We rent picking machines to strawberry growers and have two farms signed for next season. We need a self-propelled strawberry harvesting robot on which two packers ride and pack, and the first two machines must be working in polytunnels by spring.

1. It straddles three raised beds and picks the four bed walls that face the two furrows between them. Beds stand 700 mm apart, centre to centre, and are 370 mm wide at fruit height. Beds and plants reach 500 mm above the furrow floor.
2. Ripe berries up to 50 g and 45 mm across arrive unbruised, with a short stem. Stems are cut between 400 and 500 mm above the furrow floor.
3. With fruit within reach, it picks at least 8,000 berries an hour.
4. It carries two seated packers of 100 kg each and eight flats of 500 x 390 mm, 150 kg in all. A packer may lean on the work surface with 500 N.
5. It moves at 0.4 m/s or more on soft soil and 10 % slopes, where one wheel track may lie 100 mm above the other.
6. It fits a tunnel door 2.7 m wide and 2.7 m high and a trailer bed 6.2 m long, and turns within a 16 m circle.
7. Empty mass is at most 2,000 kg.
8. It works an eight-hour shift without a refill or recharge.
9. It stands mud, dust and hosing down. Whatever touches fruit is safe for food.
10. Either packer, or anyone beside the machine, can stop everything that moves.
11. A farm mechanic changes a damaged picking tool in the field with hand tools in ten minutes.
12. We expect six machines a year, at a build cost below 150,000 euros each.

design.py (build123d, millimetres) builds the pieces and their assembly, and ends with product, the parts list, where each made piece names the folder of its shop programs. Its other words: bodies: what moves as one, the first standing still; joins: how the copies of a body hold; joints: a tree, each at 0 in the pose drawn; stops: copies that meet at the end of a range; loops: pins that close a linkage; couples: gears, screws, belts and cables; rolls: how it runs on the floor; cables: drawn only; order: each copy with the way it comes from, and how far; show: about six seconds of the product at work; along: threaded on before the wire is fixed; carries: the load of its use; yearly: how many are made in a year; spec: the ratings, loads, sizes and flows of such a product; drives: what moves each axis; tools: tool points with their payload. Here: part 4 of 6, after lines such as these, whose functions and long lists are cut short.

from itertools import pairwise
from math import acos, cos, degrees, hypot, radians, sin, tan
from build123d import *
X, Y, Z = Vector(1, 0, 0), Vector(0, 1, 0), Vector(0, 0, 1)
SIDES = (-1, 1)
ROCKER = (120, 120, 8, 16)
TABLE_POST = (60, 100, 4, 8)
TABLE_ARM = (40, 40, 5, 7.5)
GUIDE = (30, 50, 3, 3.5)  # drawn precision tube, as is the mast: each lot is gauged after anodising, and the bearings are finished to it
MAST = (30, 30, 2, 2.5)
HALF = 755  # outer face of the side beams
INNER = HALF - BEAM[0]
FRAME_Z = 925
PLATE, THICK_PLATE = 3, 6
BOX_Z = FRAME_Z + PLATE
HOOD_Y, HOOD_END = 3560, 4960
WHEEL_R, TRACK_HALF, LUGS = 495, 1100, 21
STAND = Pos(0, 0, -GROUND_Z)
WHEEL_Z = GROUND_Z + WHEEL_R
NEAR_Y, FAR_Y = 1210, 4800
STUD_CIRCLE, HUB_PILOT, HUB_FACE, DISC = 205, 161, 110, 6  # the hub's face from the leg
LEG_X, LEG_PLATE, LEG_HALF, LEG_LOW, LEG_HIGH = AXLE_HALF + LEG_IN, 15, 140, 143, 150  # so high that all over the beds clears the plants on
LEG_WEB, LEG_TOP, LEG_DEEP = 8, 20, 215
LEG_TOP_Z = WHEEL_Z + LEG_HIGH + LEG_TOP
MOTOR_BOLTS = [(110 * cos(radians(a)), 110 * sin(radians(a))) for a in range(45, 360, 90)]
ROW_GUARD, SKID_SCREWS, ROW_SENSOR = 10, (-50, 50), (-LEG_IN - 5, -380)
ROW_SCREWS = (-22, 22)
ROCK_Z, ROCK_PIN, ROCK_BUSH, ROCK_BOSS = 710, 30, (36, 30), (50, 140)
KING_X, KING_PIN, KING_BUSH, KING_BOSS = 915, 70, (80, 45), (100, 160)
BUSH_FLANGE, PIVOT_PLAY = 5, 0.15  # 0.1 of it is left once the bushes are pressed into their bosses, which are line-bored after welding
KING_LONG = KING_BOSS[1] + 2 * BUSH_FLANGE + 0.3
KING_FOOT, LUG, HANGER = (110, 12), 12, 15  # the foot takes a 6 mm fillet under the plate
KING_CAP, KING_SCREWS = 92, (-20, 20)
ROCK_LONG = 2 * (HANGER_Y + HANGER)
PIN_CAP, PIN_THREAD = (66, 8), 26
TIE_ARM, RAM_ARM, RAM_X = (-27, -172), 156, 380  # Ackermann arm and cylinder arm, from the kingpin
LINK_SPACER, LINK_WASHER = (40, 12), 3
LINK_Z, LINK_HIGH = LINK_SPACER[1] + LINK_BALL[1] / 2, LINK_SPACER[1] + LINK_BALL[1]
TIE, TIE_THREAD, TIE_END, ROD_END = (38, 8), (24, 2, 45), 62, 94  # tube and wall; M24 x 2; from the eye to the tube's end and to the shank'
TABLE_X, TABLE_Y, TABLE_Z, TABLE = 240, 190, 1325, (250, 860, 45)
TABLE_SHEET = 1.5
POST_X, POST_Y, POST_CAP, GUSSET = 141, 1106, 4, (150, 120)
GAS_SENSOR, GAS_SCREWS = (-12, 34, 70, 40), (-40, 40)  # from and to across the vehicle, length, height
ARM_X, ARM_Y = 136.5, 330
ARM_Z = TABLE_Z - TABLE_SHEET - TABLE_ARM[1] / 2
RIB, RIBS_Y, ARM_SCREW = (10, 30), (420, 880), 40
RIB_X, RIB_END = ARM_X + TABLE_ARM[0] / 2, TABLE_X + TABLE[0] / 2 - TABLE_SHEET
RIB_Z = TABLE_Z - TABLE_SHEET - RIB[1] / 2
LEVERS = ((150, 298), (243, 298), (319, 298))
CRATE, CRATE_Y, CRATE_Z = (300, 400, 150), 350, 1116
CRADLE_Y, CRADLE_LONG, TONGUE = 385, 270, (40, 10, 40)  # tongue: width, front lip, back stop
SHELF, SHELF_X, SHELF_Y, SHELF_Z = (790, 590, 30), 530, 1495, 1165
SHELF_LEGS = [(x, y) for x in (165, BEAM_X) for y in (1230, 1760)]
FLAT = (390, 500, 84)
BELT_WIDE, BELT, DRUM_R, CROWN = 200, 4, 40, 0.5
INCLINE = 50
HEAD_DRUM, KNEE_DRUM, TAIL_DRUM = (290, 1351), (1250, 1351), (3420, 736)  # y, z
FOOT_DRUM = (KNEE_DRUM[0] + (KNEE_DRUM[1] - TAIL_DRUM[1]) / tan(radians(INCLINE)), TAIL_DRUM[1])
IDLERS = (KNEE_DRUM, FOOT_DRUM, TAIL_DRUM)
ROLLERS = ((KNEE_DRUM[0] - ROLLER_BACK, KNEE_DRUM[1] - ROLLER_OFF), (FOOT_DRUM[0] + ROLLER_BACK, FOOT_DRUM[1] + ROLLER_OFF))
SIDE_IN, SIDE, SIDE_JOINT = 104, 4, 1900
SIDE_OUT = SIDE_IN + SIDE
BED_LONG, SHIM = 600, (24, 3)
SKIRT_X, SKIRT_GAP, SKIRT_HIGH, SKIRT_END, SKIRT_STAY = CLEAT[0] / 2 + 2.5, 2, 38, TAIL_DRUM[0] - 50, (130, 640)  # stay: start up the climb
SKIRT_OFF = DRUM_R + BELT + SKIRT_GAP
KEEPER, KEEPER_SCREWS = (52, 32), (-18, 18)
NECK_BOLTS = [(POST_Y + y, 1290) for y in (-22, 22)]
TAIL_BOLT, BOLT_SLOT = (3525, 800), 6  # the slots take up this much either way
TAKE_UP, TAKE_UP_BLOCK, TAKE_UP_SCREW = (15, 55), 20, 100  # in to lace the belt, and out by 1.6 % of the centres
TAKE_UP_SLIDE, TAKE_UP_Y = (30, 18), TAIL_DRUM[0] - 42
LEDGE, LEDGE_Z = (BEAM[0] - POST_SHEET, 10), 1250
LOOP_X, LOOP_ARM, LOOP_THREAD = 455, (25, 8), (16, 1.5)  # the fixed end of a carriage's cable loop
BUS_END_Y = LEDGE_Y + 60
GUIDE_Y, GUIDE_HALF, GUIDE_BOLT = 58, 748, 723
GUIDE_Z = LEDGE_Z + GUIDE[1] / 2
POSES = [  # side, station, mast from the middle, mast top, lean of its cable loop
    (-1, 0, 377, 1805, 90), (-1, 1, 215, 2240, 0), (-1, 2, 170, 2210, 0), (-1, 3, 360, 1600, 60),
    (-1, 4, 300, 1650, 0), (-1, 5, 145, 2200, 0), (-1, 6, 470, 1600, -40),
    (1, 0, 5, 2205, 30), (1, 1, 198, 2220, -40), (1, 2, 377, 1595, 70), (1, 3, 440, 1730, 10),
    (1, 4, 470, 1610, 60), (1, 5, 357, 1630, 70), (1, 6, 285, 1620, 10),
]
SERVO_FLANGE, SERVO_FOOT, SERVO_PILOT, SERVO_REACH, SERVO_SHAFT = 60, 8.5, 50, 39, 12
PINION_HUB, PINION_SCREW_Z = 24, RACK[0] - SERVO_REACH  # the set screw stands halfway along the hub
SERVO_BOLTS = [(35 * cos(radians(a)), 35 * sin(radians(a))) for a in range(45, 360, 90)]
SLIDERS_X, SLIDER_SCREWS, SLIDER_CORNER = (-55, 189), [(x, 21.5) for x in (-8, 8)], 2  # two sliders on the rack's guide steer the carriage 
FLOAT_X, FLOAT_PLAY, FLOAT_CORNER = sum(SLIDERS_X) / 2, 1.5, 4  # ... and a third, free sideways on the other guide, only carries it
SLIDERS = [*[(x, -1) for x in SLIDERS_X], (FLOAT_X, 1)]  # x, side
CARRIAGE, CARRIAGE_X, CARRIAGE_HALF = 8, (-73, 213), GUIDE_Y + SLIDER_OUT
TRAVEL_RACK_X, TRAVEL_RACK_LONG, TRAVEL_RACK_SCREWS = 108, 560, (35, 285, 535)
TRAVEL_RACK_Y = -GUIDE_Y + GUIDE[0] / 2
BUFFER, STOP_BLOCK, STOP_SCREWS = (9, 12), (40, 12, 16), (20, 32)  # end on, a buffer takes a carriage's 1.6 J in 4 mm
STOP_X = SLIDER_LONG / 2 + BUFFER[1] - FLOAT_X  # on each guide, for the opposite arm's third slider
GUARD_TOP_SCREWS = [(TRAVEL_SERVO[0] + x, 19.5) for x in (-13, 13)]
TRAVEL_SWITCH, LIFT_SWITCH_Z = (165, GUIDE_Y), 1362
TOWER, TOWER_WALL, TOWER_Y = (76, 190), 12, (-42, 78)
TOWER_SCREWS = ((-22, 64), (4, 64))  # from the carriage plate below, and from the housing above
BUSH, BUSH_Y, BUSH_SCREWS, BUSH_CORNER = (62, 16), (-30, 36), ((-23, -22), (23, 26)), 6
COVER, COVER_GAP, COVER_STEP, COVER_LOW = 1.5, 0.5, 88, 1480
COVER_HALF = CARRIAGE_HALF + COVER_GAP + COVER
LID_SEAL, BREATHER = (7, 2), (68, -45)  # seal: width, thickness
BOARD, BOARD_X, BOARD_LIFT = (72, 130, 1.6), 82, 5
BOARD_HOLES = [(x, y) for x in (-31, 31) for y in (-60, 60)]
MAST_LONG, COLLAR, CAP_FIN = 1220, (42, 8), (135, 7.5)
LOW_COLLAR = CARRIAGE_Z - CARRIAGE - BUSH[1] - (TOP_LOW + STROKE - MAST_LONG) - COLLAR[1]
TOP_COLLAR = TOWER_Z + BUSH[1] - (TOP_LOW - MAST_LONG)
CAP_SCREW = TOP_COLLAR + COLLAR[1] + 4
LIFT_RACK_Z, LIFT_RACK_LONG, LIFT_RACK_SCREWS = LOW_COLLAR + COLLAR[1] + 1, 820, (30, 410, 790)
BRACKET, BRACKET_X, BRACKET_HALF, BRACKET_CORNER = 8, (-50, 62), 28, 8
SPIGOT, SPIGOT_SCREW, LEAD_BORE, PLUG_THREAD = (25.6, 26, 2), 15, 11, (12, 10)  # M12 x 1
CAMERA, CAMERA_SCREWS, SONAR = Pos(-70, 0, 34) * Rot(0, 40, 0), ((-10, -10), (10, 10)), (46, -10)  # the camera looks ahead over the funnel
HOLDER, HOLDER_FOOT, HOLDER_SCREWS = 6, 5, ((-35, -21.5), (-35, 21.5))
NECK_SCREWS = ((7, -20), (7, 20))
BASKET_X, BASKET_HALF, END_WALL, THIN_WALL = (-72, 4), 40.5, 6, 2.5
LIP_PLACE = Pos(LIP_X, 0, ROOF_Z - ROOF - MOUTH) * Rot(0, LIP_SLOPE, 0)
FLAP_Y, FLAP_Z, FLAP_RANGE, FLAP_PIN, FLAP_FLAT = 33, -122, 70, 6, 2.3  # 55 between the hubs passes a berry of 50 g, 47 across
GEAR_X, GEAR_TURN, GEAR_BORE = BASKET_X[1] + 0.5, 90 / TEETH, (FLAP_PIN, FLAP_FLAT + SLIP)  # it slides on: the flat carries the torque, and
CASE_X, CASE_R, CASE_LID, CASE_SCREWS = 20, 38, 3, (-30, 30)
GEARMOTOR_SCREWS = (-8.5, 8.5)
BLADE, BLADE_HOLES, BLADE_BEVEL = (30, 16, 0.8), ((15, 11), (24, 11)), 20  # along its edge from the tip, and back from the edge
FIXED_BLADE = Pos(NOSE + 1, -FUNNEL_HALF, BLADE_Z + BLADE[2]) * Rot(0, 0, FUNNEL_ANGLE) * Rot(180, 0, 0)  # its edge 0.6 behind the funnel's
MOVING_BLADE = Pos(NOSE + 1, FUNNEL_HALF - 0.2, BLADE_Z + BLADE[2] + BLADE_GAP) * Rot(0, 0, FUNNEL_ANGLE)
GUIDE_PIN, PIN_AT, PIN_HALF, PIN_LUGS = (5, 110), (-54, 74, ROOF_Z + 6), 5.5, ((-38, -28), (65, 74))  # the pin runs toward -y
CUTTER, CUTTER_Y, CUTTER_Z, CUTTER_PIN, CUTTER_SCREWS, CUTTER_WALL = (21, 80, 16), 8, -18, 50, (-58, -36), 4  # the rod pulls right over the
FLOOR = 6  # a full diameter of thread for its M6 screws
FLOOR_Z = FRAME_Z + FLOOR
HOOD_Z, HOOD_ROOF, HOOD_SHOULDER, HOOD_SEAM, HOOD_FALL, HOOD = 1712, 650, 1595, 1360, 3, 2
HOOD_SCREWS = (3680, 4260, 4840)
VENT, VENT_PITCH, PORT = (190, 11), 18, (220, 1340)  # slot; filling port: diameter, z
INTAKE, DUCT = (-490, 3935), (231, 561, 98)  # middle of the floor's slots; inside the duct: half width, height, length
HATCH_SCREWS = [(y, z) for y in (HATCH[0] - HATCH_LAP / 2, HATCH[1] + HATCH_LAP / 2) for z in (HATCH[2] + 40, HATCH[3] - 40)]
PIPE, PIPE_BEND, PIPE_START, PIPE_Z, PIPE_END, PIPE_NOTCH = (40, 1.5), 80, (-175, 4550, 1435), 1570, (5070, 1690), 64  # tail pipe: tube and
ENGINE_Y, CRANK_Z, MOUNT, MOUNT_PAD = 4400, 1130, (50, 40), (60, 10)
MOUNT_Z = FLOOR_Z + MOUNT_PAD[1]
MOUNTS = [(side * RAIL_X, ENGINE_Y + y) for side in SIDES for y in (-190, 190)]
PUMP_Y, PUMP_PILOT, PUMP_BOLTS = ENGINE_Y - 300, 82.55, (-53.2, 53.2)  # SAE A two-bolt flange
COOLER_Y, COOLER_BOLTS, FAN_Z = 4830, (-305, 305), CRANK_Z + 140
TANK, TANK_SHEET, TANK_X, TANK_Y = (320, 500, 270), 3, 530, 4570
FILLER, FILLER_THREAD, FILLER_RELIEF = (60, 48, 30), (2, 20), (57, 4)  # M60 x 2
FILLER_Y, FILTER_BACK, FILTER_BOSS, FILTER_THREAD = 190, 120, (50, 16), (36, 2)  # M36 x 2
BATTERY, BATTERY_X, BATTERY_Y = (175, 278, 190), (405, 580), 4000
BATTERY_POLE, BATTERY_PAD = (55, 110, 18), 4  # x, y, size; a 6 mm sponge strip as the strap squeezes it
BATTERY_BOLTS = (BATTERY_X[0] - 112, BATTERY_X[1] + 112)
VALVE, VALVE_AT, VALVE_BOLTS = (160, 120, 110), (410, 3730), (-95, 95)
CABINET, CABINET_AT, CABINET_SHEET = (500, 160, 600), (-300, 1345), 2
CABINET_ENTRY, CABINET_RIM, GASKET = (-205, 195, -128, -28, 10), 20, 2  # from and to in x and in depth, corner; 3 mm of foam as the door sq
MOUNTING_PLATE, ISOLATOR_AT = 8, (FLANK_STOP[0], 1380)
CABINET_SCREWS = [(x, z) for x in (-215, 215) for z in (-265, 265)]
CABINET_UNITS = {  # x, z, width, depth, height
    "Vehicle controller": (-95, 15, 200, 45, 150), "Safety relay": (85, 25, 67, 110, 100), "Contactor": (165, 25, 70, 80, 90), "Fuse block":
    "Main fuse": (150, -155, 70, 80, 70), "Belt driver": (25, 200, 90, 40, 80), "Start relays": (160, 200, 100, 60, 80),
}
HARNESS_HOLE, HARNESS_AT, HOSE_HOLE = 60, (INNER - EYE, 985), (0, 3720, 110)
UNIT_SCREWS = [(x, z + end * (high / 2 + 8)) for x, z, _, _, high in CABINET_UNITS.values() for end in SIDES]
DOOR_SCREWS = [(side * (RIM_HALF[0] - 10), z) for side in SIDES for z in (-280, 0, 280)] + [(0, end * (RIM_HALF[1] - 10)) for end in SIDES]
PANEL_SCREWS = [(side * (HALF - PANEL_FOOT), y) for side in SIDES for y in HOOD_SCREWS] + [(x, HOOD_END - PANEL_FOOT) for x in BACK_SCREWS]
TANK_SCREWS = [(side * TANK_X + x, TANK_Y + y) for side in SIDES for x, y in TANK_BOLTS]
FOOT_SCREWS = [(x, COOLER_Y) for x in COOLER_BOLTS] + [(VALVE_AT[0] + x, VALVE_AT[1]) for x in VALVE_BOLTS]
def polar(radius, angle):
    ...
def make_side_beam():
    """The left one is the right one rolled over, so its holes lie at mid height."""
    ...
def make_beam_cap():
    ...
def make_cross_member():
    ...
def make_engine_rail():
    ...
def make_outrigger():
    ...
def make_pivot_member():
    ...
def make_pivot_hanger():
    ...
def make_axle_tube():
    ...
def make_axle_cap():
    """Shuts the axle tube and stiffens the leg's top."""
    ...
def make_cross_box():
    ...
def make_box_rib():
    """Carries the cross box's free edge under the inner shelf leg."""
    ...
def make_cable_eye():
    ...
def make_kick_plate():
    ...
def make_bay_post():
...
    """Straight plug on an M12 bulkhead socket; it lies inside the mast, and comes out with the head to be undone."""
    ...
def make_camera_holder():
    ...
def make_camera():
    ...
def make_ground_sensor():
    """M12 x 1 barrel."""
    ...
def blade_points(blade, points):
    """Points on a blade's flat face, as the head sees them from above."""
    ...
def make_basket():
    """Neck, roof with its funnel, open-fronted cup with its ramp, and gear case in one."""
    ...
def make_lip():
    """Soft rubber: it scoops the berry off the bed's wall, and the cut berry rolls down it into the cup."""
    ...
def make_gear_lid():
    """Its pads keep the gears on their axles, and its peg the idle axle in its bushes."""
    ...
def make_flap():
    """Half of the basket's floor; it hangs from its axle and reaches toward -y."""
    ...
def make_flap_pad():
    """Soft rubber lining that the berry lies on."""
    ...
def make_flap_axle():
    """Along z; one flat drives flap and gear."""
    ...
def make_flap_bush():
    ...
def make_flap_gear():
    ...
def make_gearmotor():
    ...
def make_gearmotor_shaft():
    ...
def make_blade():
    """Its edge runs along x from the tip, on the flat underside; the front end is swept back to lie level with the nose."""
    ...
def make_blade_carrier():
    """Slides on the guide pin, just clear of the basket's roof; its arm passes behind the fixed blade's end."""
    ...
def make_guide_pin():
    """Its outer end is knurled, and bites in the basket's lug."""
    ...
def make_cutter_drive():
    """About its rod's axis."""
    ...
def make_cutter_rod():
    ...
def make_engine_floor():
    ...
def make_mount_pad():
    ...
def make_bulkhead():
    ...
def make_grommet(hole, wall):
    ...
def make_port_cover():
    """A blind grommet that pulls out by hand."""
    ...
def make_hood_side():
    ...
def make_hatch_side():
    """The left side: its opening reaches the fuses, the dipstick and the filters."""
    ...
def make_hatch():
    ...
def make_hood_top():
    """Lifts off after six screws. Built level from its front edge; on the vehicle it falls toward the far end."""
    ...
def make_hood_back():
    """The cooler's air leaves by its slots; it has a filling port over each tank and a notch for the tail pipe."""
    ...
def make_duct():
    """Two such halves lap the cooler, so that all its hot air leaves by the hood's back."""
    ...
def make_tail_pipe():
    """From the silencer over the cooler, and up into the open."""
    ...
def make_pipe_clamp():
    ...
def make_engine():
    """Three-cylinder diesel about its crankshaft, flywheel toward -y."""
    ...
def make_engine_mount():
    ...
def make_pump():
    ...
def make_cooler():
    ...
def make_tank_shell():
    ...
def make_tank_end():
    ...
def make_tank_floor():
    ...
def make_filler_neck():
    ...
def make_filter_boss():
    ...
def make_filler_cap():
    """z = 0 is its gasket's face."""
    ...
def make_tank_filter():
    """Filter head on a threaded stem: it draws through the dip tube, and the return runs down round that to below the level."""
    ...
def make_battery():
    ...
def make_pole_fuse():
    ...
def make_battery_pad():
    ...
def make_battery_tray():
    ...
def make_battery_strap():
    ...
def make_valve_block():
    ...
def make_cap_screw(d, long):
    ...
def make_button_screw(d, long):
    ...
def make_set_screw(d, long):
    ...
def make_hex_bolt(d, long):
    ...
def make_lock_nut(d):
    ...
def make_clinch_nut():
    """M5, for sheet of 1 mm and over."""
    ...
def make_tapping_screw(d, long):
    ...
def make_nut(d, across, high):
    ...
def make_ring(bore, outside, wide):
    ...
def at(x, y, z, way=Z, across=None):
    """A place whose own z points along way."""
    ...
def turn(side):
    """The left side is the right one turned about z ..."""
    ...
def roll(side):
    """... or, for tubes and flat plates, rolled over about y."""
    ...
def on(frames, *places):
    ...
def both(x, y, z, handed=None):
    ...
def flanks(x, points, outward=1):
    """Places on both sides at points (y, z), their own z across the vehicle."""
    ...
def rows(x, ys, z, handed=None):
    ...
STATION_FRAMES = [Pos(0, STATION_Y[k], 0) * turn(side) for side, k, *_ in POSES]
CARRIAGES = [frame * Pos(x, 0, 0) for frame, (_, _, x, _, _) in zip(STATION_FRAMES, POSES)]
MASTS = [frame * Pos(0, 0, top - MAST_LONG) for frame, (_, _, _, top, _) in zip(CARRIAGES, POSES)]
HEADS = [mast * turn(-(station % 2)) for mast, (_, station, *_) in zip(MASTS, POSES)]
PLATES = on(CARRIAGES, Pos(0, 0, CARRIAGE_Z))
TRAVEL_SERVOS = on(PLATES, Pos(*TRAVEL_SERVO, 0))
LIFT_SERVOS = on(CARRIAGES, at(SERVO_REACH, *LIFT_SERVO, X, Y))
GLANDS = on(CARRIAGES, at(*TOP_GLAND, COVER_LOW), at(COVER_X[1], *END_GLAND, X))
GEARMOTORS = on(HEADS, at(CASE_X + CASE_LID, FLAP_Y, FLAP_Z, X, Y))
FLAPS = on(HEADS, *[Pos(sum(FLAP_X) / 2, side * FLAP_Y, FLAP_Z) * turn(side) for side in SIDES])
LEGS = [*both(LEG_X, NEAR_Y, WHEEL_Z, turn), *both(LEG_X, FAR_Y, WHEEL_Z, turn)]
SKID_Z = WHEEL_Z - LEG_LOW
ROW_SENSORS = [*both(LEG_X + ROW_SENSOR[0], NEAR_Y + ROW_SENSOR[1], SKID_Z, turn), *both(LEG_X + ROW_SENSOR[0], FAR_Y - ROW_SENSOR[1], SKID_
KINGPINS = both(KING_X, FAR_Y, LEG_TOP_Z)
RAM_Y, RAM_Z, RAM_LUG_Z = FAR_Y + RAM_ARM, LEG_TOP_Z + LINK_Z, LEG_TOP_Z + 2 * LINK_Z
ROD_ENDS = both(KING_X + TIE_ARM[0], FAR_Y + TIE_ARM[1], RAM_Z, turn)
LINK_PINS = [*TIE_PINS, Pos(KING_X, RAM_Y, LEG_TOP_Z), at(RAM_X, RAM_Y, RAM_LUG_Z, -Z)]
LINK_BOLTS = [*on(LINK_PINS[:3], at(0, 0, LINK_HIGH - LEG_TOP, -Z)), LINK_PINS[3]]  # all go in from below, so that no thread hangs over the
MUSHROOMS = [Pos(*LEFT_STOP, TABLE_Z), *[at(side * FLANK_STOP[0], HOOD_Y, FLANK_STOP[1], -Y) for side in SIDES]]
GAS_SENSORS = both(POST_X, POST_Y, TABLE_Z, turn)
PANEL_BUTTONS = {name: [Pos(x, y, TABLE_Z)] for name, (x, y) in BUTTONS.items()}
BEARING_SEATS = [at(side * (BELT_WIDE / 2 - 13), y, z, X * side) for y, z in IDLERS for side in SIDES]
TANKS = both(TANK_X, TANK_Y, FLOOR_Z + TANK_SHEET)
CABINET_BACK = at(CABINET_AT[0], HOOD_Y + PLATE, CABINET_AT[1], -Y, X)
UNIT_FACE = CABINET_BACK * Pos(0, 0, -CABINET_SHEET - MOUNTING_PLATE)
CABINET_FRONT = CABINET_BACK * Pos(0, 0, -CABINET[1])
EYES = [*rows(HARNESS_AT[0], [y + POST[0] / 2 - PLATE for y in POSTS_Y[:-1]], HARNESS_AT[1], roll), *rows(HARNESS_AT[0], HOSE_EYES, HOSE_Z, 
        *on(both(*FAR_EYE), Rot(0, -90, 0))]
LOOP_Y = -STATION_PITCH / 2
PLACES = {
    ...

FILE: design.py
    # Wheels and legs: near left, near right, far left, far right
    "Tyre": [*both(TRACK_HALF, NEAR_Y, WHEEL_Z), *both(TRACK_HALF, FAR_Y, WHEEL_Z)],
    "Rim": on(LEGS, Pos(TRACK_HALF - LEG_X, 0, 0)),
    "Wheel motor": LEGS,
    "Wheel hub": LEGS,
    "Wheel nut": on(LEGS, *[at(HUB_FACE + DISC, *polar(STUD_CIRCLE / 2, 60 * k), X) for k in range(6)]),
    "Motor bolt": on(LEGS, *[at(-LEG_PLATE, y, z, -X) for y, z in MOTOR_BOLTS]),
    "Leg plate": LEGS,
    "Leg web": on(LEGS, *[Pos(-LEG_PLATE, end * (LEG_HALF - 16), 0) for end in SIDES]),
    "Leg top": on(LEGS[:2], Pos(0, 0, LEG_HIGH + LEG_TOP / 2)),
    "Steering plate": both(KING_X, FAR_Y, LEG_TOP_Z - LEG_TOP / 2, roll),
    "Row guard": [*both(LEG_X, NEAR_Y, SKID_Z - ROW_GUARD / 2, roll), *on(both(LEG_X, FAR_Y, SKID_Z - ROW_GUARD / 2, roll), Rot(180, 0, 0))],
    "Skid screw": on(LEGS, *[at(-LEG_PLATE / 2, y, -LEG_LOW - ROW_GUARD, -Z) for y in SKID_SCREWS]),
    "Row sensor": ROW_SENSORS,
    "Row sensor screw": on(ROW_SENSORS, *[at(0, y, 24) for y in ROW_SCREWS]),
    # Rocking axle and steering
    "Rocker": [Pos(0, FAR_Y, ROCK_Z)],
    "Rocker lug": on(both(KING_X, FAR_Y, ROCK_Z, turn), *[Pos(0, 0, end * (ROCKER[1] + LUG) / 2) for end in SIDES]),
    "Ram lug": [Pos(RAM_X, RAM_Y, RAM_LUG_Z)],
    "King boss": on(KINGPINS, Pos(0, 0, BUSH_FLANGE)),
    "King bush": on(KINGPINS, at(0, 0, BUSH_FLANGE, -Z), at(0, 0, BUSH_FLANGE + KING_BOSS[1])),
    "Kingpin": KINGPINS,
    "Rock boss": [at(0, FAR_Y - ROCK_BOSS[1] / 2, ROCK_Z, Y, X)],
    "Rock bush": [at(0, FAR_Y + end * ROCK_BOSS[1] / 2, ROCK_Z, Y * end) for end in SIDES],
    "Rock pin": [at(0, FAR_Y - ROCK_LONG / 2, ROCK_Z, Y)],
    "Pin cap": [at(0, FAR_Y + ROCK_LONG / 2, ROCK_Z, Y)],
    "Pin cap screw": [at(0, FAR_Y + ROCK_LONG / 2 + PIN_CAP[1], ROCK_Z, Y)],
    "King cap": on(KINGPINS, Pos(0, 0, KING_LONG)),
    "King cap screw": on(KINGPINS, *[Pos(0, y, KING_LONG + PIN_CAP[1]) for y in KING_SCREWS]),
    "Grease nipple": [*on(KINGPINS, at(0, KING_BOSS[0] / 2, BUSH_FLANGE + KING_BOSS[1] / 2, Y)), at(0, FAR_Y, ROCK_Z - (ROCK_BOSS[0] - 0.2) / 2, -Z)],
    "Tie rod": [Pos(0, FAR_Y + TIE_ARM[1], RAM_Z)],
    "Rod end": ROD_ENDS,
    "Rod end ball": ROD_ENDS,
    "Tie nut": on(ROD_ENDS, at(-TIE_END, 0, 0, X, Y)),
    "Link spacer": LINK_PINS,
    "Link pin": LINK_BOLTS,
    "Link washer": on(LINK_BOLTS, at(0, 0, -LEG_TOP, -Z)),
    "Link nut": on(LINK_BOLTS, at(0, 0, -LEG_TOP - LINK_WASHER, -Z)),
    "Ram barrel": [Pos(RAM_X, RAM_Y, RAM_Z)],
    "Ram rod": [Pos(KING_X, RAM_Y, RAM_Z)],
    "Ram ball": on(LINK_PINS[2:], Pos(0, 0, LINK_Z)),
    # Tables and shelves
    "Table post": both(POST_X, POST_Y, BOX_Z, turn),
    "Post cap": both(POST_X, POST_Y, TABLE_Z - POST_CAP / 2),
    "Gas sensor": GAS_SENSORS,
    "Gas sensor screw": on(GAS_SENSORS, *[at(0, y, 4) for y in GAS_SCREWS]),
    "Post web": both(POST_X, POST_Y, FRAME_Z),
    "Table gusset": both(ARM_X, POST_Y - TABLE_POST[1] / 2, ARM_Z - TABLE_ARM[1] / 2),
    "Table arm": both(ARM_X, ARM_Y, ARM_Z, roll),
    "Table rib": rows(RIB_X, RIBS_Y, RIB_Z, turn),
    "Left table": [Pos(-TABLE_X, TABLE_Y + TABLE[1] / 2, TABLE_Z)],
    "Right table": [Pos(TABLE_X, TABLE_Y + TABLE[1] / 2, TABLE_Z)],
    "Table screw": flanks(TABLE_X + TABLE[0] / 2, [(y, RIB_Z) for y in RIBS_Y]) + flanks(TABLE_X - TABLE[0] / 2, [(y + ARM_SCREW, ARM_Z) for y in RIBS_Y], -1),
    **PANEL_BUTTONS,
    "Mushroom": MUSHROOMS,
    "Button nut": [*on([*sum(PANEL_BUTTONS.values(), []), MUSHROOMS[0]], at(0, 0, -TABLE_SHEET, -Z)), *on(MUSHROOMS[1:], at(0, 0, -PLATE, -Z))],
    "Lever switch": [Pos(x, y, TABLE_Z) for x, y in LEVERS],
    "Lever nut": [at(x, y, TABLE_Z - TABLE_SHEET, -Z) for x, y in LEVERS],
    "Cradle": [Pos(0, CRADLE_Y, CRATE_Z)],
    "Crate": [Pos(0, CRATE_Y, CRATE_Z)],
    "Punnet tray": [Pos(-232, 490, TABLE_Z) * Rot(0, 0, -28), Pos(218, 470, TABLE_Z)],
    "Shelf": both(SHELF_X, SHELF_Y, SHELF_Z),
    "Shelf leg": [Pos(side * x, y, BOX_Z) for side in SIDES for x, y in SHELF_LEGS],

    "Flat": [Pos(side * (SHELF_X + k * (FLAT[0] / 2 + 2)), SHELF_Y - 30, SHELF_Z + tier * FLAT[2]) for tier in (0, 1) for side in SIDES for k in SIDES],
    # Conveyor
    "Neck side": both(SIDE_IN + SIDE / 2, 0, 0),
    "Trough side": both(SIDE_IN + SIDE / 2, 0, 0),
    "Trough skirt": both(0, (SIDE_JOINT + SKIRT_END) / 2, TAIL_DRUM[1] + SKIRT_OFF, turn),
    "Neck skirt": both(SKIRT_X + PLATE / 2, 0, 0),
    "Skirt stay": on(both((SIDE_IN + SKIRT_X + PLATE) / 2, *FOOT_DRUM), Rot(-INCLINE, 0, 0) * Pos(0, -SKIRT_STAY[0], SKIRT_OFF + SKIRT_HIGH)),
    "Belt bed": [
        Pos(0, (HEAD_DRUM[0] + KNEE_DRUM[0]) / 2, HEAD_DRUM[1] + DRUM_R),
        Pos(0, *KNEE_DRUM) * Rot(-INCLINE, 0, 0) * Pos(0, BED_LONG / 2 + 75, DRUM_R),
        *[Pos(0, SIDE_JOINT + 20 + BED_LONG * (0.5 + 1.3 * k), TAIL_DRUM[1] + DRUM_R) for k in (0, 1)]],
    "Head bar": [Pos(0, HEAD_DRUM[0] - 96, HEAD_DRUM[1] - 51)],
    "Tail lug": both(SIDE_OUT + SHIM[1] + THICK_PLATE / 2, *TAIL_BOLT),
    "Belt": [Pos(0, 0, 0)],
    "Drum motor": [at(0, *HEAD_DRUM, X, Y)],
    "Drum keeper": both(SIDE_OUT + SIDE / 2, *HEAD_DRUM),
    "Keeper screw": flanks(SIDE_OUT + SIDE, [(HEAD_DRUM[0] + y, HEAD_DRUM[1]) for y in KEEPER_SCREWS]),
    "Drum shell": [at(0, *HEAD_DRUM, X)],
    "Idler": [at(0, y, z, X) for y, z in IDLERS],
    "Idler shaft": [at(0, y, z, X) for y, z in IDLERS],
    "Idler inner ring": BEARING_SEATS,
    "Idler outer ring": BEARING_SEATS,
    "Edge roller": flanks(SIDE_IN, ROLLERS, -1),
    "Roller axle": flanks(SIDE_IN, ROLLERS, -1),
    "Drum screw": flanks(SIDE_OUT, (KNEE_DRUM, FOOT_DRUM, *ROLLERS)),
    "Take-up block": both(SIDE_OUT + TAKE_UP_BLOCK / 2, TAKE_UP_Y, TAIL_DRUM[1]),
    "Take-up slide": flanks(SIDE_OUT, [TAIL_DRUM]),
    "Tail screw": flanks(SIDE_OUT + TAKE_UP_SLIDE[1], [TAIL_DRUM]),
    "Take-up screw": on(both(SIDE_OUT + TAKE_UP_BLOCK / 2, *TAIL_DRUM), at(0, -TAKE_UP_SLIDE[0] / 2 - TAKE_UP_SCREW, 0, -Y)),
    "Take-up nut": on(both(SIDE_OUT + TAKE_UP_BLOCK / 2, TAKE_UP_Y, TAIL_DRUM[1]), at(0, -TAKE_UP_BLOCK / 2, 0, -Y, Z)),
    "Shim": [at(side * (SIDE_OUT + SHIM[1] / 2), y, z, X, Y) for side in SIDES for y, z in (*NECK_BOLTS, TAIL_BOLT)],
    "Neck bolt": flanks(SIDE_OUT + SHIM[1] + TABLE_POST[2], NECK_BOLTS),
    "Tail bolt": flanks(SIDE_OUT + SHIM[1] + THICK_PLATE, [TAIL_BOLT]),
    "Conveyor washer": flanks(SIDE_IN, [*NECK_BOLTS, TAIL_BOLT], -1),
    "Conveyor nut": flanks(SIDE_IN - 1.6, [*NECK_BOLTS, TAIL_BOLT], -1),
    # Guides
    "Guide": on(STATION_FRAMES, Pos(0, -GUIDE_Y, GUIDE_Z)),
    "Guide bolt": on(STATION_FRAMES, *[at(end * GUIDE_BOLT, -GUIDE_Y, LEDGE_Z + GUIDE[2]) for end in SIDES]),
    "Travel rack": on(STATION_FRAMES, Pos(TRAVEL_RACK_X, TRAVEL_RACK_Y, GUIDE_Z)),
    "Travel rack screw": on(STATION_FRAMES, *[at(TRAVEL_RACK_X + x, TRAVEL_RACK_Y - GUIDE[2], GUIDE_Z, -Y) for x in TRAVEL_RACK_SCREWS]),
    "Stop block": on(STATION_FRAMES, Pos(STOP_X, TRAVEL_RACK_Y, GUIDE_Z)),
    "Stop block screw": on(STATION_FRAMES, *[at(STOP_X + x, TRAVEL_RACK_Y - GUIDE[2], GUIDE_Z, -Y) for x in STOP_SCREWS]),
    "Inner buffer": on(STATION_FRAMES, at(STOP_X, TRAVEL_RACK_Y + STOP_BLOCK[1] / 2, GUIDE_Z, -X)),
    "Outer buffer": on(STATION_FRAMES, at(INNER, -GUIDE_Y, LEDGE_Z - LEDGE[1] / 2, -X)),
    "Loop plug": on(STATION_FRAMES, Pos(LOOP_X, LOOP_Y, LEDGE_Z)),
    "Bus end": both(INNER + LEDGE[0] / 2, BUS_END_Y, LEDGE_Z),
    # Carriages
    "Carriage plate": PLATES,
    "Slider": on(CARRIAGES, *[Pos(x, -GUIDE_Y, GUIDE_Z) * turn(-1) for x in SLIDERS_X]),
    "Floating slider": on(CARRIAGES, Pos(FLOAT_X, GUIDE_Y, GUIDE_Z)),
    "Slider screw": on(PLATES, *[at(x + u, side * (GUIDE_Y + v), 0) for x, side in SLIDERS for u, v in SLIDER_SCREWS]),
    "Tower": PLATES,
    "Tower screw": on(PLATES, *[at(x, y, -CARRIAGE, -Z) for x, y in TOWER_SCREWS]),
    "Mast bush": on(PLATES, Pos(0, 0, -CARRIAGE - BUSH[1] / 2), Pos(0, 0, TOWER[1] + BUSH[1] / 2)),
    "Lower bush screw": on(PLATES, *[at(x, y, -CARRIAGE - BUSH[1], -Z) for x, y in BUSH_SCREWS]),
    "Upper bush screw": on(PLATES, *[at(x, y, TOWER[1] + BUSH[1]) for x, y in BUSH_SCREWS]),
    "Travel servo": TRAVEL_SERVOS,
    "Travel shaft": TRAVEL_SERVOS,
    "Travel pinion": TRAVEL_SERVOS,
    "Travel set screw": on(TRAVEL_SERVOS, at(PINION_HUB / 2, 0, PINION_SCREW_Z, X)),
    "Travel servo screw": on(TRAVEL_SERVOS, *[at(x, y, SERVO_FOOT) for x, y in SERVO_BOLTS]),
    "Pinion guard": PLATES,
    "Pinion guard screw": on(PLATES, *[at(x, y, 0) for x, y in GUARD_TOP_SCREWS]),
    "Lift servo": LIFT_SERVOS,
    "Lift shaft": LIFT_SERVOS,
    "Lift pinion": LIFT_SERVOS,
    "Lift set screw": on(LIFT_SERVOS, at(PINION_HUB / 2, 0, PINION_SCREW_Z, X)),
    "Lift servo screw": on(LIFT_SERVOS, *[at(x, y, SERVO_FOOT) for x, y in SERVO_BOLTS]),
    "Travel switch": on(PLATES, Pos(*TRAVEL_SWITCH, 0)),
    "Lift switch": on(CARRIAGES, at(SERVO_REACH, 0, LIFT_SWITCH_Z, X)),
    "Board frame": on(PLATES, Pos(BOARD_X, 0, 0)),
    "Arm board": on(PLATES, Pos(BOARD_X, 0, BOARD_LIFT)),
    "Board screw": on(PLATES, *[at(BOARD_X + x, y, BOARD_LIFT + BOARD[2]) for x, y in BOARD_HOLES]),
    "Arm cover": on(PLATES, *[Pos(0, side * (COVER_HALF - COVER / 2), 0) for side in SIDES]),
    "Arm lid": PLATES,
    "Lid seal": on(PLATES, Pos(0, 0, TOWER[1] + COVER)),
    "Breather": on(PLATES, Pos(*BREATHER, TOWER[1] + COVER)),
    "Breather nut": on(PLATES, at(*BREATHER, TOWER[1], -Z)),
    "Housing screw": on(PLATES, *[at(x, y, TOWER[1] + COVER) for x, y in TOWER_SCREWS]),
    "Gland": GLANDS,
    "Gland nut": on(GLANDS, at(0, 0, -COVER, -Z)),
    # Masts
    "Mast": MASTS,
    "Lift rack": on(MASTS, Pos(0, MAST[1] / 2, LIFT_RACK_Z)),
    "Lift rack screw": on(MASTS, *[at(0, MAST[1] / 2 - MAST[2], LIFT_RACK_Z + z, -Y) for z in LIFT_RACK_SCREWS]),
    "Collar": on(MASTS, Pos(0, 0, LOW_COLLAR), Pos(0, 0, TOP_COLLAR)),
    "Mast cap": [mast * Pos(0, 0, MAST_LONG) * turn(side) for mast, (side, *_) in zip(MASTS, POSES)],
    "Cap screw": on(MASTS, at(MAST[0] / 2, 0, CAP_SCREW, X)),
    # Heads
    "Head bracket": HEADS,
    "Head plug": on(HEADS, Pos(0, 0, SPIGOT[1])),
    "Bracket screw": on(HEADS, *[at(0, side * MAST[1] / 2, SPIGOT_SCREW, Y * side) for side in SIDES]),
    "Camera holder": HEADS,
    "Holder screw": on(HEADS, *[at(x, y, HOLDER_FOOT) for x, y in HOLDER_SCREWS]),
    "Camera": on(HEADS, CAMERA),
    "Camera screw": on(HEADS, *[CAMERA * at(x, y, -HOLDER, -Z) for x, y in CAMERA_SCREWS]),
    "Ground sensor": on(HEADS, Pos(*SONAR, 0)),
    "Sensor nut": on(HEADS, at(*SONAR, 0), at(*SONAR, -BRACKET, -Z)),
    "Basket": HEADS,
    "Lip": on(HEADS, LIP_PLACE),
    "Neck screw": on(HEADS, *[at(x, y, 0) for x, y in NECK_SCREWS]),
    "Flap bush": on(HEADS, *[at(x, side * FLAP_Y, FLAP_Z, way) for side in SIDES for x, way in ((BASKET_X[0] + END_WALL, X), (BASKET_X[1] - END_WALL, -X))]),
    "Flap": FLAPS,
    "Flap pad": FLAPS,
    "Flap axle": on(HEADS, *[at(BASKET_X[0], side * FLAP_Y, FLAP_Z, X, Y) for side in SIDES]),
    "Flap gear": on(HEADS, *[at(GEAR_X, side * FLAP_Y, FLAP_Z, X, Y) * Rot(0, 0, GEAR_TURN) for side in SIDES]),
    "Gear lid": on(HEADS, Pos(CASE_X, 0, FLAP_Z)),
    "Gear lid screw": on(HEADS, *[at(CASE_X + CASE_LID, 0, FLAP_Z + z, X) for z in CASE_SCREWS]),
    "Flap gearmotor": GEARMOTORS,
    "Gearmotor shaft": GEARMOTORS,
    "Gearmotor screw": on(GEARMOTORS, *[at(0, y, -CASE_LID, -Z) for y in GEARMOTOR_SCREWS]),
    "Blade": on(HEADS, FIXED_BLADE, MOVING_BLADE),
    "Blade screw": on(HEADS, *[at(x, y, FIXED_BLADE.position.Z) for x, y in blade_points(FIXED_BLADE, BLADE_HOLES)], *[MOVING_BLADE * Pos(x, y, BLADE[2]) for x, y in BLADE_HOLES]),
    "Blade carrier": HEADS,
    "Guide pin": on(HEADS, at(*PIN_AT, Y)),
    "Carrier screw": on(HEADS, at(PIN_AT[0], CUTTER_PIN, CUTTER_Z + 1.5)),
    "Cutter drive": on(HEADS, Pos(PIN_AT[0], 0, CUTTER_Z)),
    "Cutter rod": on(HEADS, Pos(PIN_AT[0], 0, CUTTER_Z)),
    "Cutter screw": on(HEADS, *[at(PIN_AT[0] + CUTTER[0] / 2 + CUTTER_WALL, y, CUTTER_Z, X) for y in CUTTER_SCREWS]),
    # Hood and power unit
    "Engine floor": [Pos(0, HOOD_Y, FRAME_Z)],
    "Bulkhead": [Pos(0, HOOD_Y, 0)],
    "Grommet": [*[at(side * HARNESS_AT[0], HOOD_Y, HARNESS_AT[1], Y) for side in SIDES], *on(EYES, at(0, 0, 0, Y))],
    "Hose grommet": [Pos(*HOSE_HOLE[:2], FRAME_Z)],
    "Port cover": [at(side * TANK_X, HOOD_END - HOOD, PORT[1], Y) for side in SIDES],
    "Hood side": [Pos(HALF, (HOOD_Y + HOOD_END) / 2, FLOOR_Z)],
    "Hatch side": [Pos(-HALF, (HOOD_Y + HOOD_END) / 2, FLOOR_Z) * turn(-1)],
    "Hatch": [Pos(-HALF - HOOD, 0, 0)],
    "Hatch nut": [at(HOOD - HALF, y, z, X) for y, z in HATCH_SCREWS],
    "Hatch screw": [at(-HALF - HOOD, y, z, -X) for y, z in HATCH_SCREWS],
    "Hood back": [Pos(0, HOOD_END, FLOOR_Z)],
    "Duct": [Pos(0, HOOD_END - HOOD - DUCT[2] / 2, FLOOR_Z) * turn(side) for side in SIDES],
    "Hood top": [Pos(0, HOOD_Y, HOOD_Z) * Rot(-HOOD_FALL, 0, 0)],
    "Panel screw": [at(x, y, FLOOR_Z + HOOD) for x, y in PANEL_SCREWS],
    "Hood nut": flanks(HALF - HOOD, [(y, HOOD_SEAM + 15) for y in HOOD_SCREWS], -1),
    "Hood screw": flanks(HALF + HOOD, [(y, HOOD_SEAM + 15) for y in HOOD_SCREWS]),
    "Mount pad": [Pos(x, y, FLOOR_Z) for x, y in MOUNTS],
    "Engine mount": [Pos(x, y, MOUNT_Z) for x, y in MOUNTS],
    "Engine": [Pos(0, ENGINE_Y, CRANK_Z)],
    "Engine bolt": [at(x, y, MOUNT_Z + MOUNT[1] + 10) for x, y in MOUNTS],
    "Tail pipe": [Pos(PIPE_START)],
    "Pipe clamp": [Pos(PIPE_START)],
    "Pump": [Pos(0, PUMP_Y, CRANK_Z)],
    "Pump bolt": [at(x, PUMP_Y - 12, CRANK_Z, -Y) for x in PUMP_BOLTS],
    "Cooler": [Pos(0, COOLER_Y, FLOOR_Z)],
    "Valve block": [Pos(*VALVE_AT, FLOOR_Z)],
    "Foot screw": [at(x, y, FLOOR_Z + 4) for x, y in FOOT_SCREWS],
    "Tank floor": on(TANKS, Pos(0, 0, -TANK_SHEET)),
    "Tank shell": TANKS,
    "Tank end": on(TANKS, *[Pos(0, end * (TANK[1] + TANK_SHEET) / 2, 0) for end in SIDES]),
    "Filler neck": on(TANKS, Pos(0, FILLER_Y, TANK[2])),
    "Filler cap": on(TANKS, Pos(0, FILLER_Y, TANK[2] + FILLER[2])),
    "Filter boss": on(TANKS, Pos(0, -FILTER_BACK, TANK[2])),
    "Tank filter": on(TANKS, Pos(0, -FILTER_BACK, TANK[2] + FILTER_BOSS[1])),
    "Tank screw": [at(x, y, FLOOR_Z + TANK_SHEET) for x, y in TANK_SCREWS],
    "Battery": [Pos(x, BATTERY_Y, FLOOR_Z) for x in BATTERY_X],
    "Pole fuse": [Pos(BATTERY_X[0] + BATTERY_POLE[0], BATTERY_Y - BATTERY_POLE[1], FLOOR_Z + BATTERY[2])],
    "Battery pad": [Pos(0, BATTERY_Y, FLOOR_Z + BATTERY[2])],
    "Battery tray": [Pos(0, BATTERY_Y, FLOOR_Z)],
    "Battery strap": [Pos(0, BATTERY_Y, FLOOR_Z + THICK_PLATE)],
    "Strap screw": [at(x, BATTERY_Y, FLOOR_Z + THICK_PLATE + HOOD) for x in BATTERY_BOLTS],
    "Cabinet": [CABINET_BACK],
    "Cabinet roof": [CABINET_BACK * Pos(0, (CABINET[2] - CABINET_SHEET) / 2, 0)],
    "Cabinet floor": [CABINET_BACK * Pos(0, (CABINET_SHEET - CABINET[2]) / 2, 0)],
    "Cabinet rim": [CABINET_FRONT],
    "Cable seal": [CABINET_BACK * Pos(0, CABINET_SHEET - CABINET[2] / 2, 0)],
    "Mounting plate": [CABINET_BACK * Pos(0, 0, -CABINET_SHEET)],
    "Cabinet screw": [UNIT_FACE * at(x, z, 0, -Z) for x, z in CABINET_SCREWS],
    "Cabinet nut": [CABINET_BACK * Pos(x, z, PLATE) for x, z in CABINET_SCREWS],
    **{name: [UNIT_FACE * Pos(x, z, 0)] for name, (x, z, *_) in CABINET_UNITS.items()},
    "Unit screw": [UNIT_FACE * at(x, z, -4, -Z) for x, z in UNIT_SCREWS],
    "Isolator": [at(ISOLATOR_AT[0], HOOD_Y + PLATE, ISOLATOR_AT[1], -Y, X)],
    "Isolator nut": [at(ISOLATOR_AT[0], HOOD_Y, ISOLATOR_AT[1], -Y)],
    "Door nut": [CABINET_FRONT * Pos(x, z, 0) for x, z in DOOR_SCREWS],
    "Door gasket": [CABINET_FRONT * Pos(0, 0, -PLATE)],
    "Cabinet door": [CABINET_FRONT * Pos(0, 0, -PLATE - GASKET)],
    "Door screw": [CABINET_FRONT * at(x, z, -PLATE - GASKET - CABINET_SHEET, -Z) for x, z in DOOR_SCREWS],
}


def copies(piece, name):
    return [STAND * place * piece for place in PLACES[name]]


if __name__ == "__main__":
    assembly = Compound(children=[
        *copies(make_side_beam(), "Side beam"),  # Side beam
        *copies(make_beam_cap(), "Beam cap"),  # Beam cap
        *copies(make_cross_member(), "Cross member"),  # Cross member
        *copies(make_engine_rail(), "Engine rail"),  # Engine rail
        *copies(make_outrigger(), "Outrigger"),  # Outrigger
        *copies(make_pivot_member(), "Pivot member"),  # Pivot member
        *copies(make_pivot_hanger(), "Pivot hanger"),  # Pivot hanger
        *copies(make_axle_tube(), "Axle tube"),  # Axle tube
        *copies(make_axle_cap(), "Axle cap"),  # Axle cap
        *copies(make_cross_box(), "Cross box"),  # Cross box
        *copies(make_box_rib(), "Box rib"),  # Box rib
        *copies(make_cable_eye(), "Cable eye"),  # Cable eye
        *copies(make_kick_plate(), "Kick plate"),  # Kick plate
        *copies(make_bay_post(), "Bay post"),  # Bay post
        *copies(make_left_ledge(), "Left ledge"),  # Left ledge
        *copies(make_right_ledge(), "Right ledge"),  # Right ledge
        *copies(make_loop_arm(), "Loop arm"),  # Loop arm
        *copies(make_near_strip(), "Near strip"),  # Near strip
        *copies(make_far_strip(), "Far strip"),  # Far strip
        *copies(make_button_screw(5, 8), "Strip screw"),  # Strip screw
        *copies(make_lamp(), "Bay lamp"),  # Bay lamp
        *copies(make_button_screw(5, 10), "Lamp screw"),  # Lamp screw

        *copies(make_front_rim(), "Front rim"),  # Front rim
        *copies(make_step_side(), "Step side"),  # Step side
        *copies(make_step_back(), "Step back"),  # Step back
        *copies(make_deck_rail(), "Deck rail"),  # Deck rail
        *copies(make_back_rim(), "Back rim"),  # Back rim
        *copies(make_deck_hanger(), "Deck hanger"),  # Deck hanger
        *copies(make_slope(), "Slope"),  # Slope
        *copies(make_seat_bearer(), "Seat bearer"),  # Seat bearer
        *copies(make_cheek(), "Cheek"),  # Cheek
        *copies(make_wheel_guard(), "Wheel guard"),  # Wheel guard
        *copies(make_clinch_nut(), "Guard nut"),  # Guard nut
        *copies(make_button_screw(5, 8), "Guard screw"),  # Guard screw
        *copies(make_deck_grating(), "Deck grating"),  # Deck grating
        *copies(make_step_grating(), "Step grating"),  # Step grating
        *copies(make_step_hanger(), "Step hanger"),  # Step hanger
        *copies(make_step_grating(), "Tread grating"),  # Tread grating
        *copies(make_handrail(), "Handrail"),  # Handrail
        *copies(make_seat_plate(), "Seat plate"),  # Seat plate
        *copies(make_seat_rails(), "Seat rails"),  # Seat rails
        *copies(make_seat_lever(), "Seat lever"),  # Seat lever
        *copies(make_seat_base(), "Seat base"),  # Seat base
        *copies(make_seat_rod(), "Seat rod"),  # Seat rod
        *copies(make_seat_stud(), "Seat stud"),  # Seat stud
        *copies(make_seat_column(), "Seat column"),  # Seat column
        *copies(make_seat_knob(), "Seat knob"),  # Seat knob
        *copies(make_seat_cushion(), "Seat cushion"),  # Seat cushion
        *copies(make_seat_back(), "Seat back"),  # Seat back
        *copies(make_cap_screw(8, 16), "Seat bolt"),  # Seat bolt
        *copies(make_treadle_base(), "Treadle base"),  # Treadle base
        *copies(make_treadle(), "Treadle"),  # Treadle
        *copies(make_treadle_clamp(), "Treadle clamp"),  # Treadle clamp
        *copies(make_cap_screw(6, 40), "Treadle bolt"),  # Treadle bolt
        *copies(make_foot_switch(), "Foot switch"),  # Foot switch

        *copies(make_tyre(), "Tyre"),  # Tyre
        *copies(make_rim(), "Rim"),  # Rim
        *copies(make_wheel_motor(), "Wheel motor"),  # Wheel motor
        *copies(make_wheel_hub(), "Wheel hub"),  # Wheel hub
        *copies(make_nut(18, 27, 15), "Wheel nut"),  # Wheel nut
        *copies(make_hex_bolt(16, 35), "Motor bolt"),  # Motor bolt
        *copies(make_leg_plate(), "Leg plate"),  # Leg plate
        *copies(make_leg_web(), "Leg web"),  # Leg web
        *copies(make_leg_top(), "Leg top"),  # Leg top
        *copies(make_steering_plate(), "Steering plate"),  # Steering plate
        *copies(make_row_guard(), "Row guard"),  # Row guard
        *copies(make_cap_screw(8, 25), "Skid screw"),  # Skid screw
        *copies(make_row_sensor(), "Row sensor"),  # Row sensor
        *copies(make_cap_screw(4, 30), "Row sensor screw"),  # Row sensor screw

        *copies(make_rocker(), "Rocker"),  # Rocker
        *copies(make_rocker_lug(), "Rocker lug"),  # Rocker lug
        *copies(make_ram_lug(), "Ram lug"),  # Ram lug
        *copies(make_king_boss(), "King boss"),  # King boss
        *copies(make_king_bush(), "King bush"),  # King bush
        *copies(make_kingpin(), "Kingpin"),  # Kingpin
        *copies(make_rock_boss(), "Rock boss"),  # Rock boss
        *copies(make_rock_bush(), "Rock bush"),  # Rock bush
        *copies(make_rock_pin(), "Rock pin"),  # Rock pin
        *copies(make_pin_cap(), "Pin cap"),  # Pin cap
        *copies(make_cap_screw(12, 30), "Pin cap screw"),  # Pin cap screw
        *copies(make_king_cap(), "King cap"),  # King cap
        *copies(make_cap_screw(10, 25), "King cap screw"),  # King cap screw
        *copies(make_grease_nipple(), "Grease nipple"),  # Grease nipple
        *copies(make_tie_rod(), "Tie rod"),  # Tie rod
        *copies(make_rod_end(), "Rod end"),  # Rod end
        *copies(make_link_ball(), "Rod end ball"),  # Rod end ball
        *copies(make_nut(24, 36, 12), "Tie nut"),  # Tie nut
        *copies(make_link_spacer(), "Link spacer"),  # Link spacer
        *copies(make_link_pin(), "Link pin"),  # Link pin
        *copies(make_ring(21, 37, LINK_WASHER), "Link washer"),  # Link washer
        *copies(make_lock_nut(20), "Link nut"),  # Link nut
        *copies(make_ram_barrel(), "Ram barrel"),  # Ram barrel
        *copies(make_ram_rod(), "Ram rod"),  # Ram rod
        *copies(make_link_ball(), "Ram ball"),  # Ram ball

        *copies(make_table_post(), "Table post"),  # Table post
        *copies(make_post_cap(), "Post cap"),  # Post cap
        *copies(make_gas_sensor(), "Gas sensor"),  # Gas sensor
        *copies(make_button_screw(4, 8), "Gas sensor screw"),  # Gas sensor screw
        *copies(make_post_web(), "Post web"),  # Post web
        *copies(make_table_gusset(), "Table gusset"),  # Table gusset
        *copies(make_table_arm(), "Table arm"),  # Table arm
        *copies(make_table_rib(), "Table rib"),  # Table rib
        *copies(make_left_table(), "Left table"),  # Left table
        *copies(make_right_table(), "Right table"),  # Right table
        *copies(make_button_screw(5, 10), "Table screw"),  # Table screw
        *copies(make_button(24, 11), "Start button"),  # Start button
        *copies(make_button(24, 11), "Belt button"),  # Belt button
        *copies(make_button(28, 13), "Stop button"),  # Stop button
        *copies(make_button(24, 11), "Key switch"),  # Key switch
        *copies(make_button(40, 24), "Mushroom"),  # Mushroom
        *copies(make_button_nut(), "Button nut"),  # Button nut
        *copies(make_lever(), "Lever switch"),  # Lever switch
        *copies(make_nut(12, 18, 6), "Lever nut"),  # Lever nut
        *copies(make_cradle(), "Cradle"),  # Cradle
        *copies(make_crate(), "Crate"),  # Crate
        *copies(make_punnet_tray(), "Punnet tray"),  # Punnet tray
        *copies(make_shelf(), "Shelf"),  # Shelf
        *copies(make_shelf_leg(), "Shelf leg"),  # Shelf leg
        *copies(make_flat(), "Flat"),  # Flat

        *copies(make_neck_side(), "Neck side"),  # Neck side
        *copies(make_trough_side(), "Trough side"),  # Trough side
        *copies(make_trough_skirt(), "Trough skirt"),  # Trough skirt
        *copies(make_neck_skirt(), "Neck skirt"),  # Neck skirt
        *copies(make_skirt_stay(), "Skirt stay"),  # Skirt stay
        *copies(make_belt_bed(), "Belt bed"),  # Belt bed
        *copies(make_head_bar(), "Head bar"),  # Head bar
        *copies(make_tail_lug(), "Tail lug"),  # Tail lug
        *copies(make_belt(), "Belt"),  # Belt
        *copies(make_drum_motor(), "Drum motor"),  # Drum motor
        *copies(make_drum_keeper(), "Drum keeper"),  # Drum keeper
        *copies(make_button_screw(4, 8), "Keeper screw"),  # Keeper screw
        *copies(make_drum_shell(), "Drum shell"),  # Drum shell
        *copies(make_idler(), "Idler"),  # Idler
        *copies(make_idler_shaft(), "Idler shaft"),  # Idler shaft
        *copies(make_ring(20, 27, 12), "Idler inner ring"),  # Idler inner ring
        *copies(make_ring(27.6, 42, 12), "Idler outer ring"),  # Idler outer ring
        *copies(make_edge_roller(), "Edge roller"),  # Edge roller
        *copies(make_roller_axle(), "Roller axle"),  # Roller axle
        *copies(make_button_screw(8, 20), "Drum screw"),  # Drum screw

        *copies(make_take_up_block(), "Take-up block"),  # Take-up block
        *copies(make_take_up_slide(), "Take-up slide"),  # Take-up slide
        *copies(make_cap_screw(8, 35), "Tail screw"),  # Tail screw
        *copies(make_hex_bolt(8, TAKE_UP_SCREW), "Take-up screw"),  # Take-up screw
        *copies(make_nut(8, 13, 6.8), "Take-up nut"),  # Take-up nut
        *copies(make_shim(), "Shim"),  # Shim
        *copies(make_cap_screw(6, 25), "Neck bolt"),  # Neck bolt
        *copies(make_cap_screw(6, 25), "Tail bolt"),  # Tail bolt
        *copies(make_ring(6.4, 12, 1.6), "Conveyor washer"),  # Conveyor washer
        *copies(make_lock_nut(6), "Conveyor nut"),  # Conveyor nut

        *copies(make_guide(), "Guide"),  # Guide
        *copies(make_cap_screw(6, 12), "Guide bolt"),  # Guide bolt
        *copies(make_travel_rack(), "Travel rack"),  # Travel rack
        *copies(make_cap_screw(4, 8), "Travel rack screw"),  # Travel rack screw
        *copies(make_stop_block(), "Stop block"),  # Stop block
        *copies(make_cap_screw(4, 12), "Stop block screw"),  # Stop block screw
        *copies(make_buffer(), "Inner buffer"),  # Inner buffer
        *copies(make_buffer(), "Outer buffer"),  # Outer buffer
        *copies(make_loop_plug(), "Loop plug"),  # Loop plug
        *copies(make_bus_end(), "Bus end"),  # Bus end

        *copies(make_carriage_plate(), "Carriage plate"),  # Carriage plate
        *copies(make_slider(), "Slider"),  # Slider
        *copies(make_floating_slider(), "Floating slider"),  # Floating slider
        *copies(make_cap_screw(5, 25), "Slider screw"),  # Slider screw
        *copies(make_tower(), "Tower"),  # Tower
        *copies(make_cap_screw(5, 16), "Tower screw"),  # Tower screw
        *copies(make_mast_bush(), "Mast bush"),  # Mast bush
        *copies(make_cap_screw(5, 35), "Lower bush screw"),  # Lower bush screw
        *copies(make_cap_screw(5, 25), "Upper bush screw"),  # Upper bush screw
        *copies(make_servo(0), "Travel servo"),  # Travel servo
        *copies(make_servo_shaft(), "Travel shaft"),  # Travel shaft
        *copies(make_pinion(), "Travel pinion"),  # Travel pinion
        *copies(make_set_screw(4, 6), "Travel set screw"),  # Travel set screw
        *copies(make_cap_screw(5, 16), "Travel servo screw"),  # Travel servo screw
        *copies(make_pinion_guard(), "Pinion guard"),  # Pinion guard
        *copies(make_tapping_screw(3.5, 19), "Pinion guard screw"),  # Pinion guard screw
        *copies(make_servo(25), "Lift servo"),  # Lift servo
        *copies(make_servo_shaft(), "Lift shaft"),  # Lift shaft
        *copies(make_pinion(), "Lift pinion"),  # Lift pinion
        *copies(make_set_screw(4, 6), "Lift set screw"),  # Lift set screw
        *copies(make_cap_screw(5, 16), "Lift servo screw"),  # Lift servo screw
        *copies(make_home_switch(), "Travel switch"),  # Travel switch
        *copies(make_mast_switch(), "Lift switch"),  # Lift switch
        *copies(make_board_frame(), "Board frame"),  # Board frame
        *copies(make_arm_board(), "Arm board"),  # Arm board
        *copies(make_cap_screw(3, 12), "Board screw"),  # Board screw
        *copies(make_arm_cover(), "Arm cover"),  # Arm cover
        *copies(make_arm_lid(), "Arm lid"),  # Arm lid
        *copies(make_lid_seal(), "Lid seal"),  # Lid seal
        *copies(make_breather(), "Breather"),  # Breather
        *copies(make_nut(12, 18, 6), "Breather nut"),  # Breather nut
        *copies(make_button_screw(5, 10), "Housing screw"),  # Housing screw
        *copies(make_gland(), "Gland"),  # Gland
        *copies(make_gland_nut(), "Gland nut"),  # Gland nut

        *copies(make_mast(), "Mast"),  # Mast
        *copies(make_lift_rack(), "Lift rack"),  # Lift rack
        *copies(make_cap_screw(4, 8), "Lift rack screw"),  # Lift rack screw
        *copies(make_collar(), "Collar"),  # Collar
        *copies(make_mast_cap(), "Mast cap"),  # Mast cap
        *copies(make_tapping_screw(3.5, 9.5), "Cap screw"),  # Cap screw

        *copies(make_head_bracket(), "Head bracket"),  # Head bracket
        *copies(make_head_plug(), "Head plug"),  # Head plug
        *copies(make_button_screw(4, 8), "Bracket screw"),  # Bracket screw
        *copies(make_camera_holder(), "Camera holder"),  # Camera holder
        *copies(make_cap_screw(4, 12), "Holder screw"),  # Holder screw
        *copies(make_camera(), "Camera"),  # Camera
        *copies(make_cap_screw(3, 10), "Camera screw"),  # Camera screw
        *copies(make_ground_sensor(), "Ground sensor"),  # Ground sensor
        *copies(make_nut(12, 18, 6), "Sensor nut"),  # Sensor nut
        *copies(make_basket(), "Basket"),  # Basket
        *copies(make_lip(), "Lip"),  # Lip
        *copies(make_tapping_screw(3.5, 19), "Neck screw"),  # Neck screw
        *copies(make_flap_bush(), "Flap bush"),  # Flap bush
        *copies(make_flap(), "Flap"),  # Flap
        *copies(make_flap_pad(), "Flap pad"),  # Flap pad
        *copies(make_flap_axle(), "Flap axle"),  # Flap axle
        *copies(make_flap_gear(), "Flap gear"),  # Flap gear
        *copies(make_gear_lid(), "Gear lid"),  # Gear lid
        *copies(make_tapping_screw(2.9, 13), "Gear lid screw"),  # Gear lid screw
        *copies(make_gearmotor(), "Flap gearmotor"),  # Flap gearmotor
        *copies(make_gearmotor_shaft(), "Gearmotor shaft"),  # Gearmotor shaft
        *copies(make_button_screw(3, 6), "Gearmotor screw"),  # Gearmotor screw
        *copies(make_blade(), "Blade"),  # Blade
        *copies(make_tapping_screw(2.2, 6.5), "Blade screw"),  # Blade screw
        *copies(make_blade_carrier(), "Blade carrier"),  # Blade carrier
        *copies(make_guide_pin(), "Guide pin"),  # Guide pin
        *copies(make_tapping_screw(2.2, 9.5), "Carrier screw"),  # Carrier screw
        *copies(make_cutter_drive(), "Cutter drive"),  # Cutter drive
        *copies(make_cutter_rod(), "Cutter rod"),  # Cutter rod
        *copies(make_button_screw(3, 8), "Cutter screw"),  # Cutter screw

        *copies(make_engine_floor(), "Engine floor"),  # Engine floor
        *copies(make_bulkhead(), "Bulkhead"),  # Bulkhead
        *copies(make_grommet(HARNESS_HOLE, PLATE), "Grommet"),  # Grommet
        *copies(make_grommet(HOSE_HOLE[2], FLOOR), "Hose grommet"),  # Hose grommet
        *copies(make_port_cover(), "Port cover"),  # Port cover
        *copies(make_hood_side(), "Hood side"),  # Hood side
        *copies(make_hatch_side(), "Hatch side"),  # Hatch side
        *copies(make_hatch(), "Hatch"),  # Hatch
        *copies(make_clinch_nut(), "Hatch nut"),  # Hatch nut
        *copies(make_button_screw(5, 8), "Hatch screw"),  # Hatch screw
        *copies(make_hood_back(), "Hood back"),  # Hood back
        *copies(make_duct(), "Duct"),  # Duct
        *copies(make_hood_top(), "Hood top"),  # Hood top
        *copies(make_button_screw(6, 10), "Panel screw"),  # Panel screw
        *copies(make_clinch_nut(), "Hood nut"),  # Hood nut
        *copies(make_button_screw(5, 10), "Hood screw"),  # Hood screw
        *copies(make_mount_pad(), "Mount pad"),  # Mount pad
        *copies(make_engine_mount(), "Engine mount"),  # Engine mount
        *copies(make_engine(), "Engine"),  # Engine
        *copies(make_cap_screw(8, 20), "Engine bolt"),  # Engine bolt
        *copies(make_tail_pipe(), "Tail pipe"),  # Tail pipe
        *copies(make_pipe_clamp(), "Pipe clamp"),  # Pipe clamp
        *copies(make_pump(), "Pump"),  # Pump
        *copies(make_cap_screw(10, 30), "Pump bolt"),  # Pump bolt
        *copies(make_cooler(), "Cooler"),  # Cooler
        *copies(make_valve_block(), "Valve block"),  # Valve block
        *copies(make_cap_screw(6, 10), "Foot screw"),  # Foot screw
        *copies(make_tank_floor(), "Tank floor"),  # Tank floor
        *copies(make_tank_shell(), "Tank shell"),  # Tank shell
        *copies(make_tank_end(), "Tank end"),  # Tank end
        *copies(make_filler_neck(), "Filler neck"),  # Filler neck
        *copies(make_filler_cap(), "Filler cap"),  # Filler cap
        *copies(make_filter_boss(), "Filter boss"),  # Filter boss
        *copies(make_tank_filter(), "Tank filter"),  # Tank filter
        *copies(make_cap_screw(6, 10), "Tank screw"),  # Tank screw
        *copies(make_battery(), "Battery"),  # Battery
        *copies(make_pole_fuse(), "Pole fuse"),  # Pole fuse
        *copies(make_battery_pad(), "Battery pad"),  # Battery pad
        *copies(make_battery_tray(), "Battery tray"),  # Battery tray
        *copies(make_battery_strap(), "Battery strap"),  # Battery strap
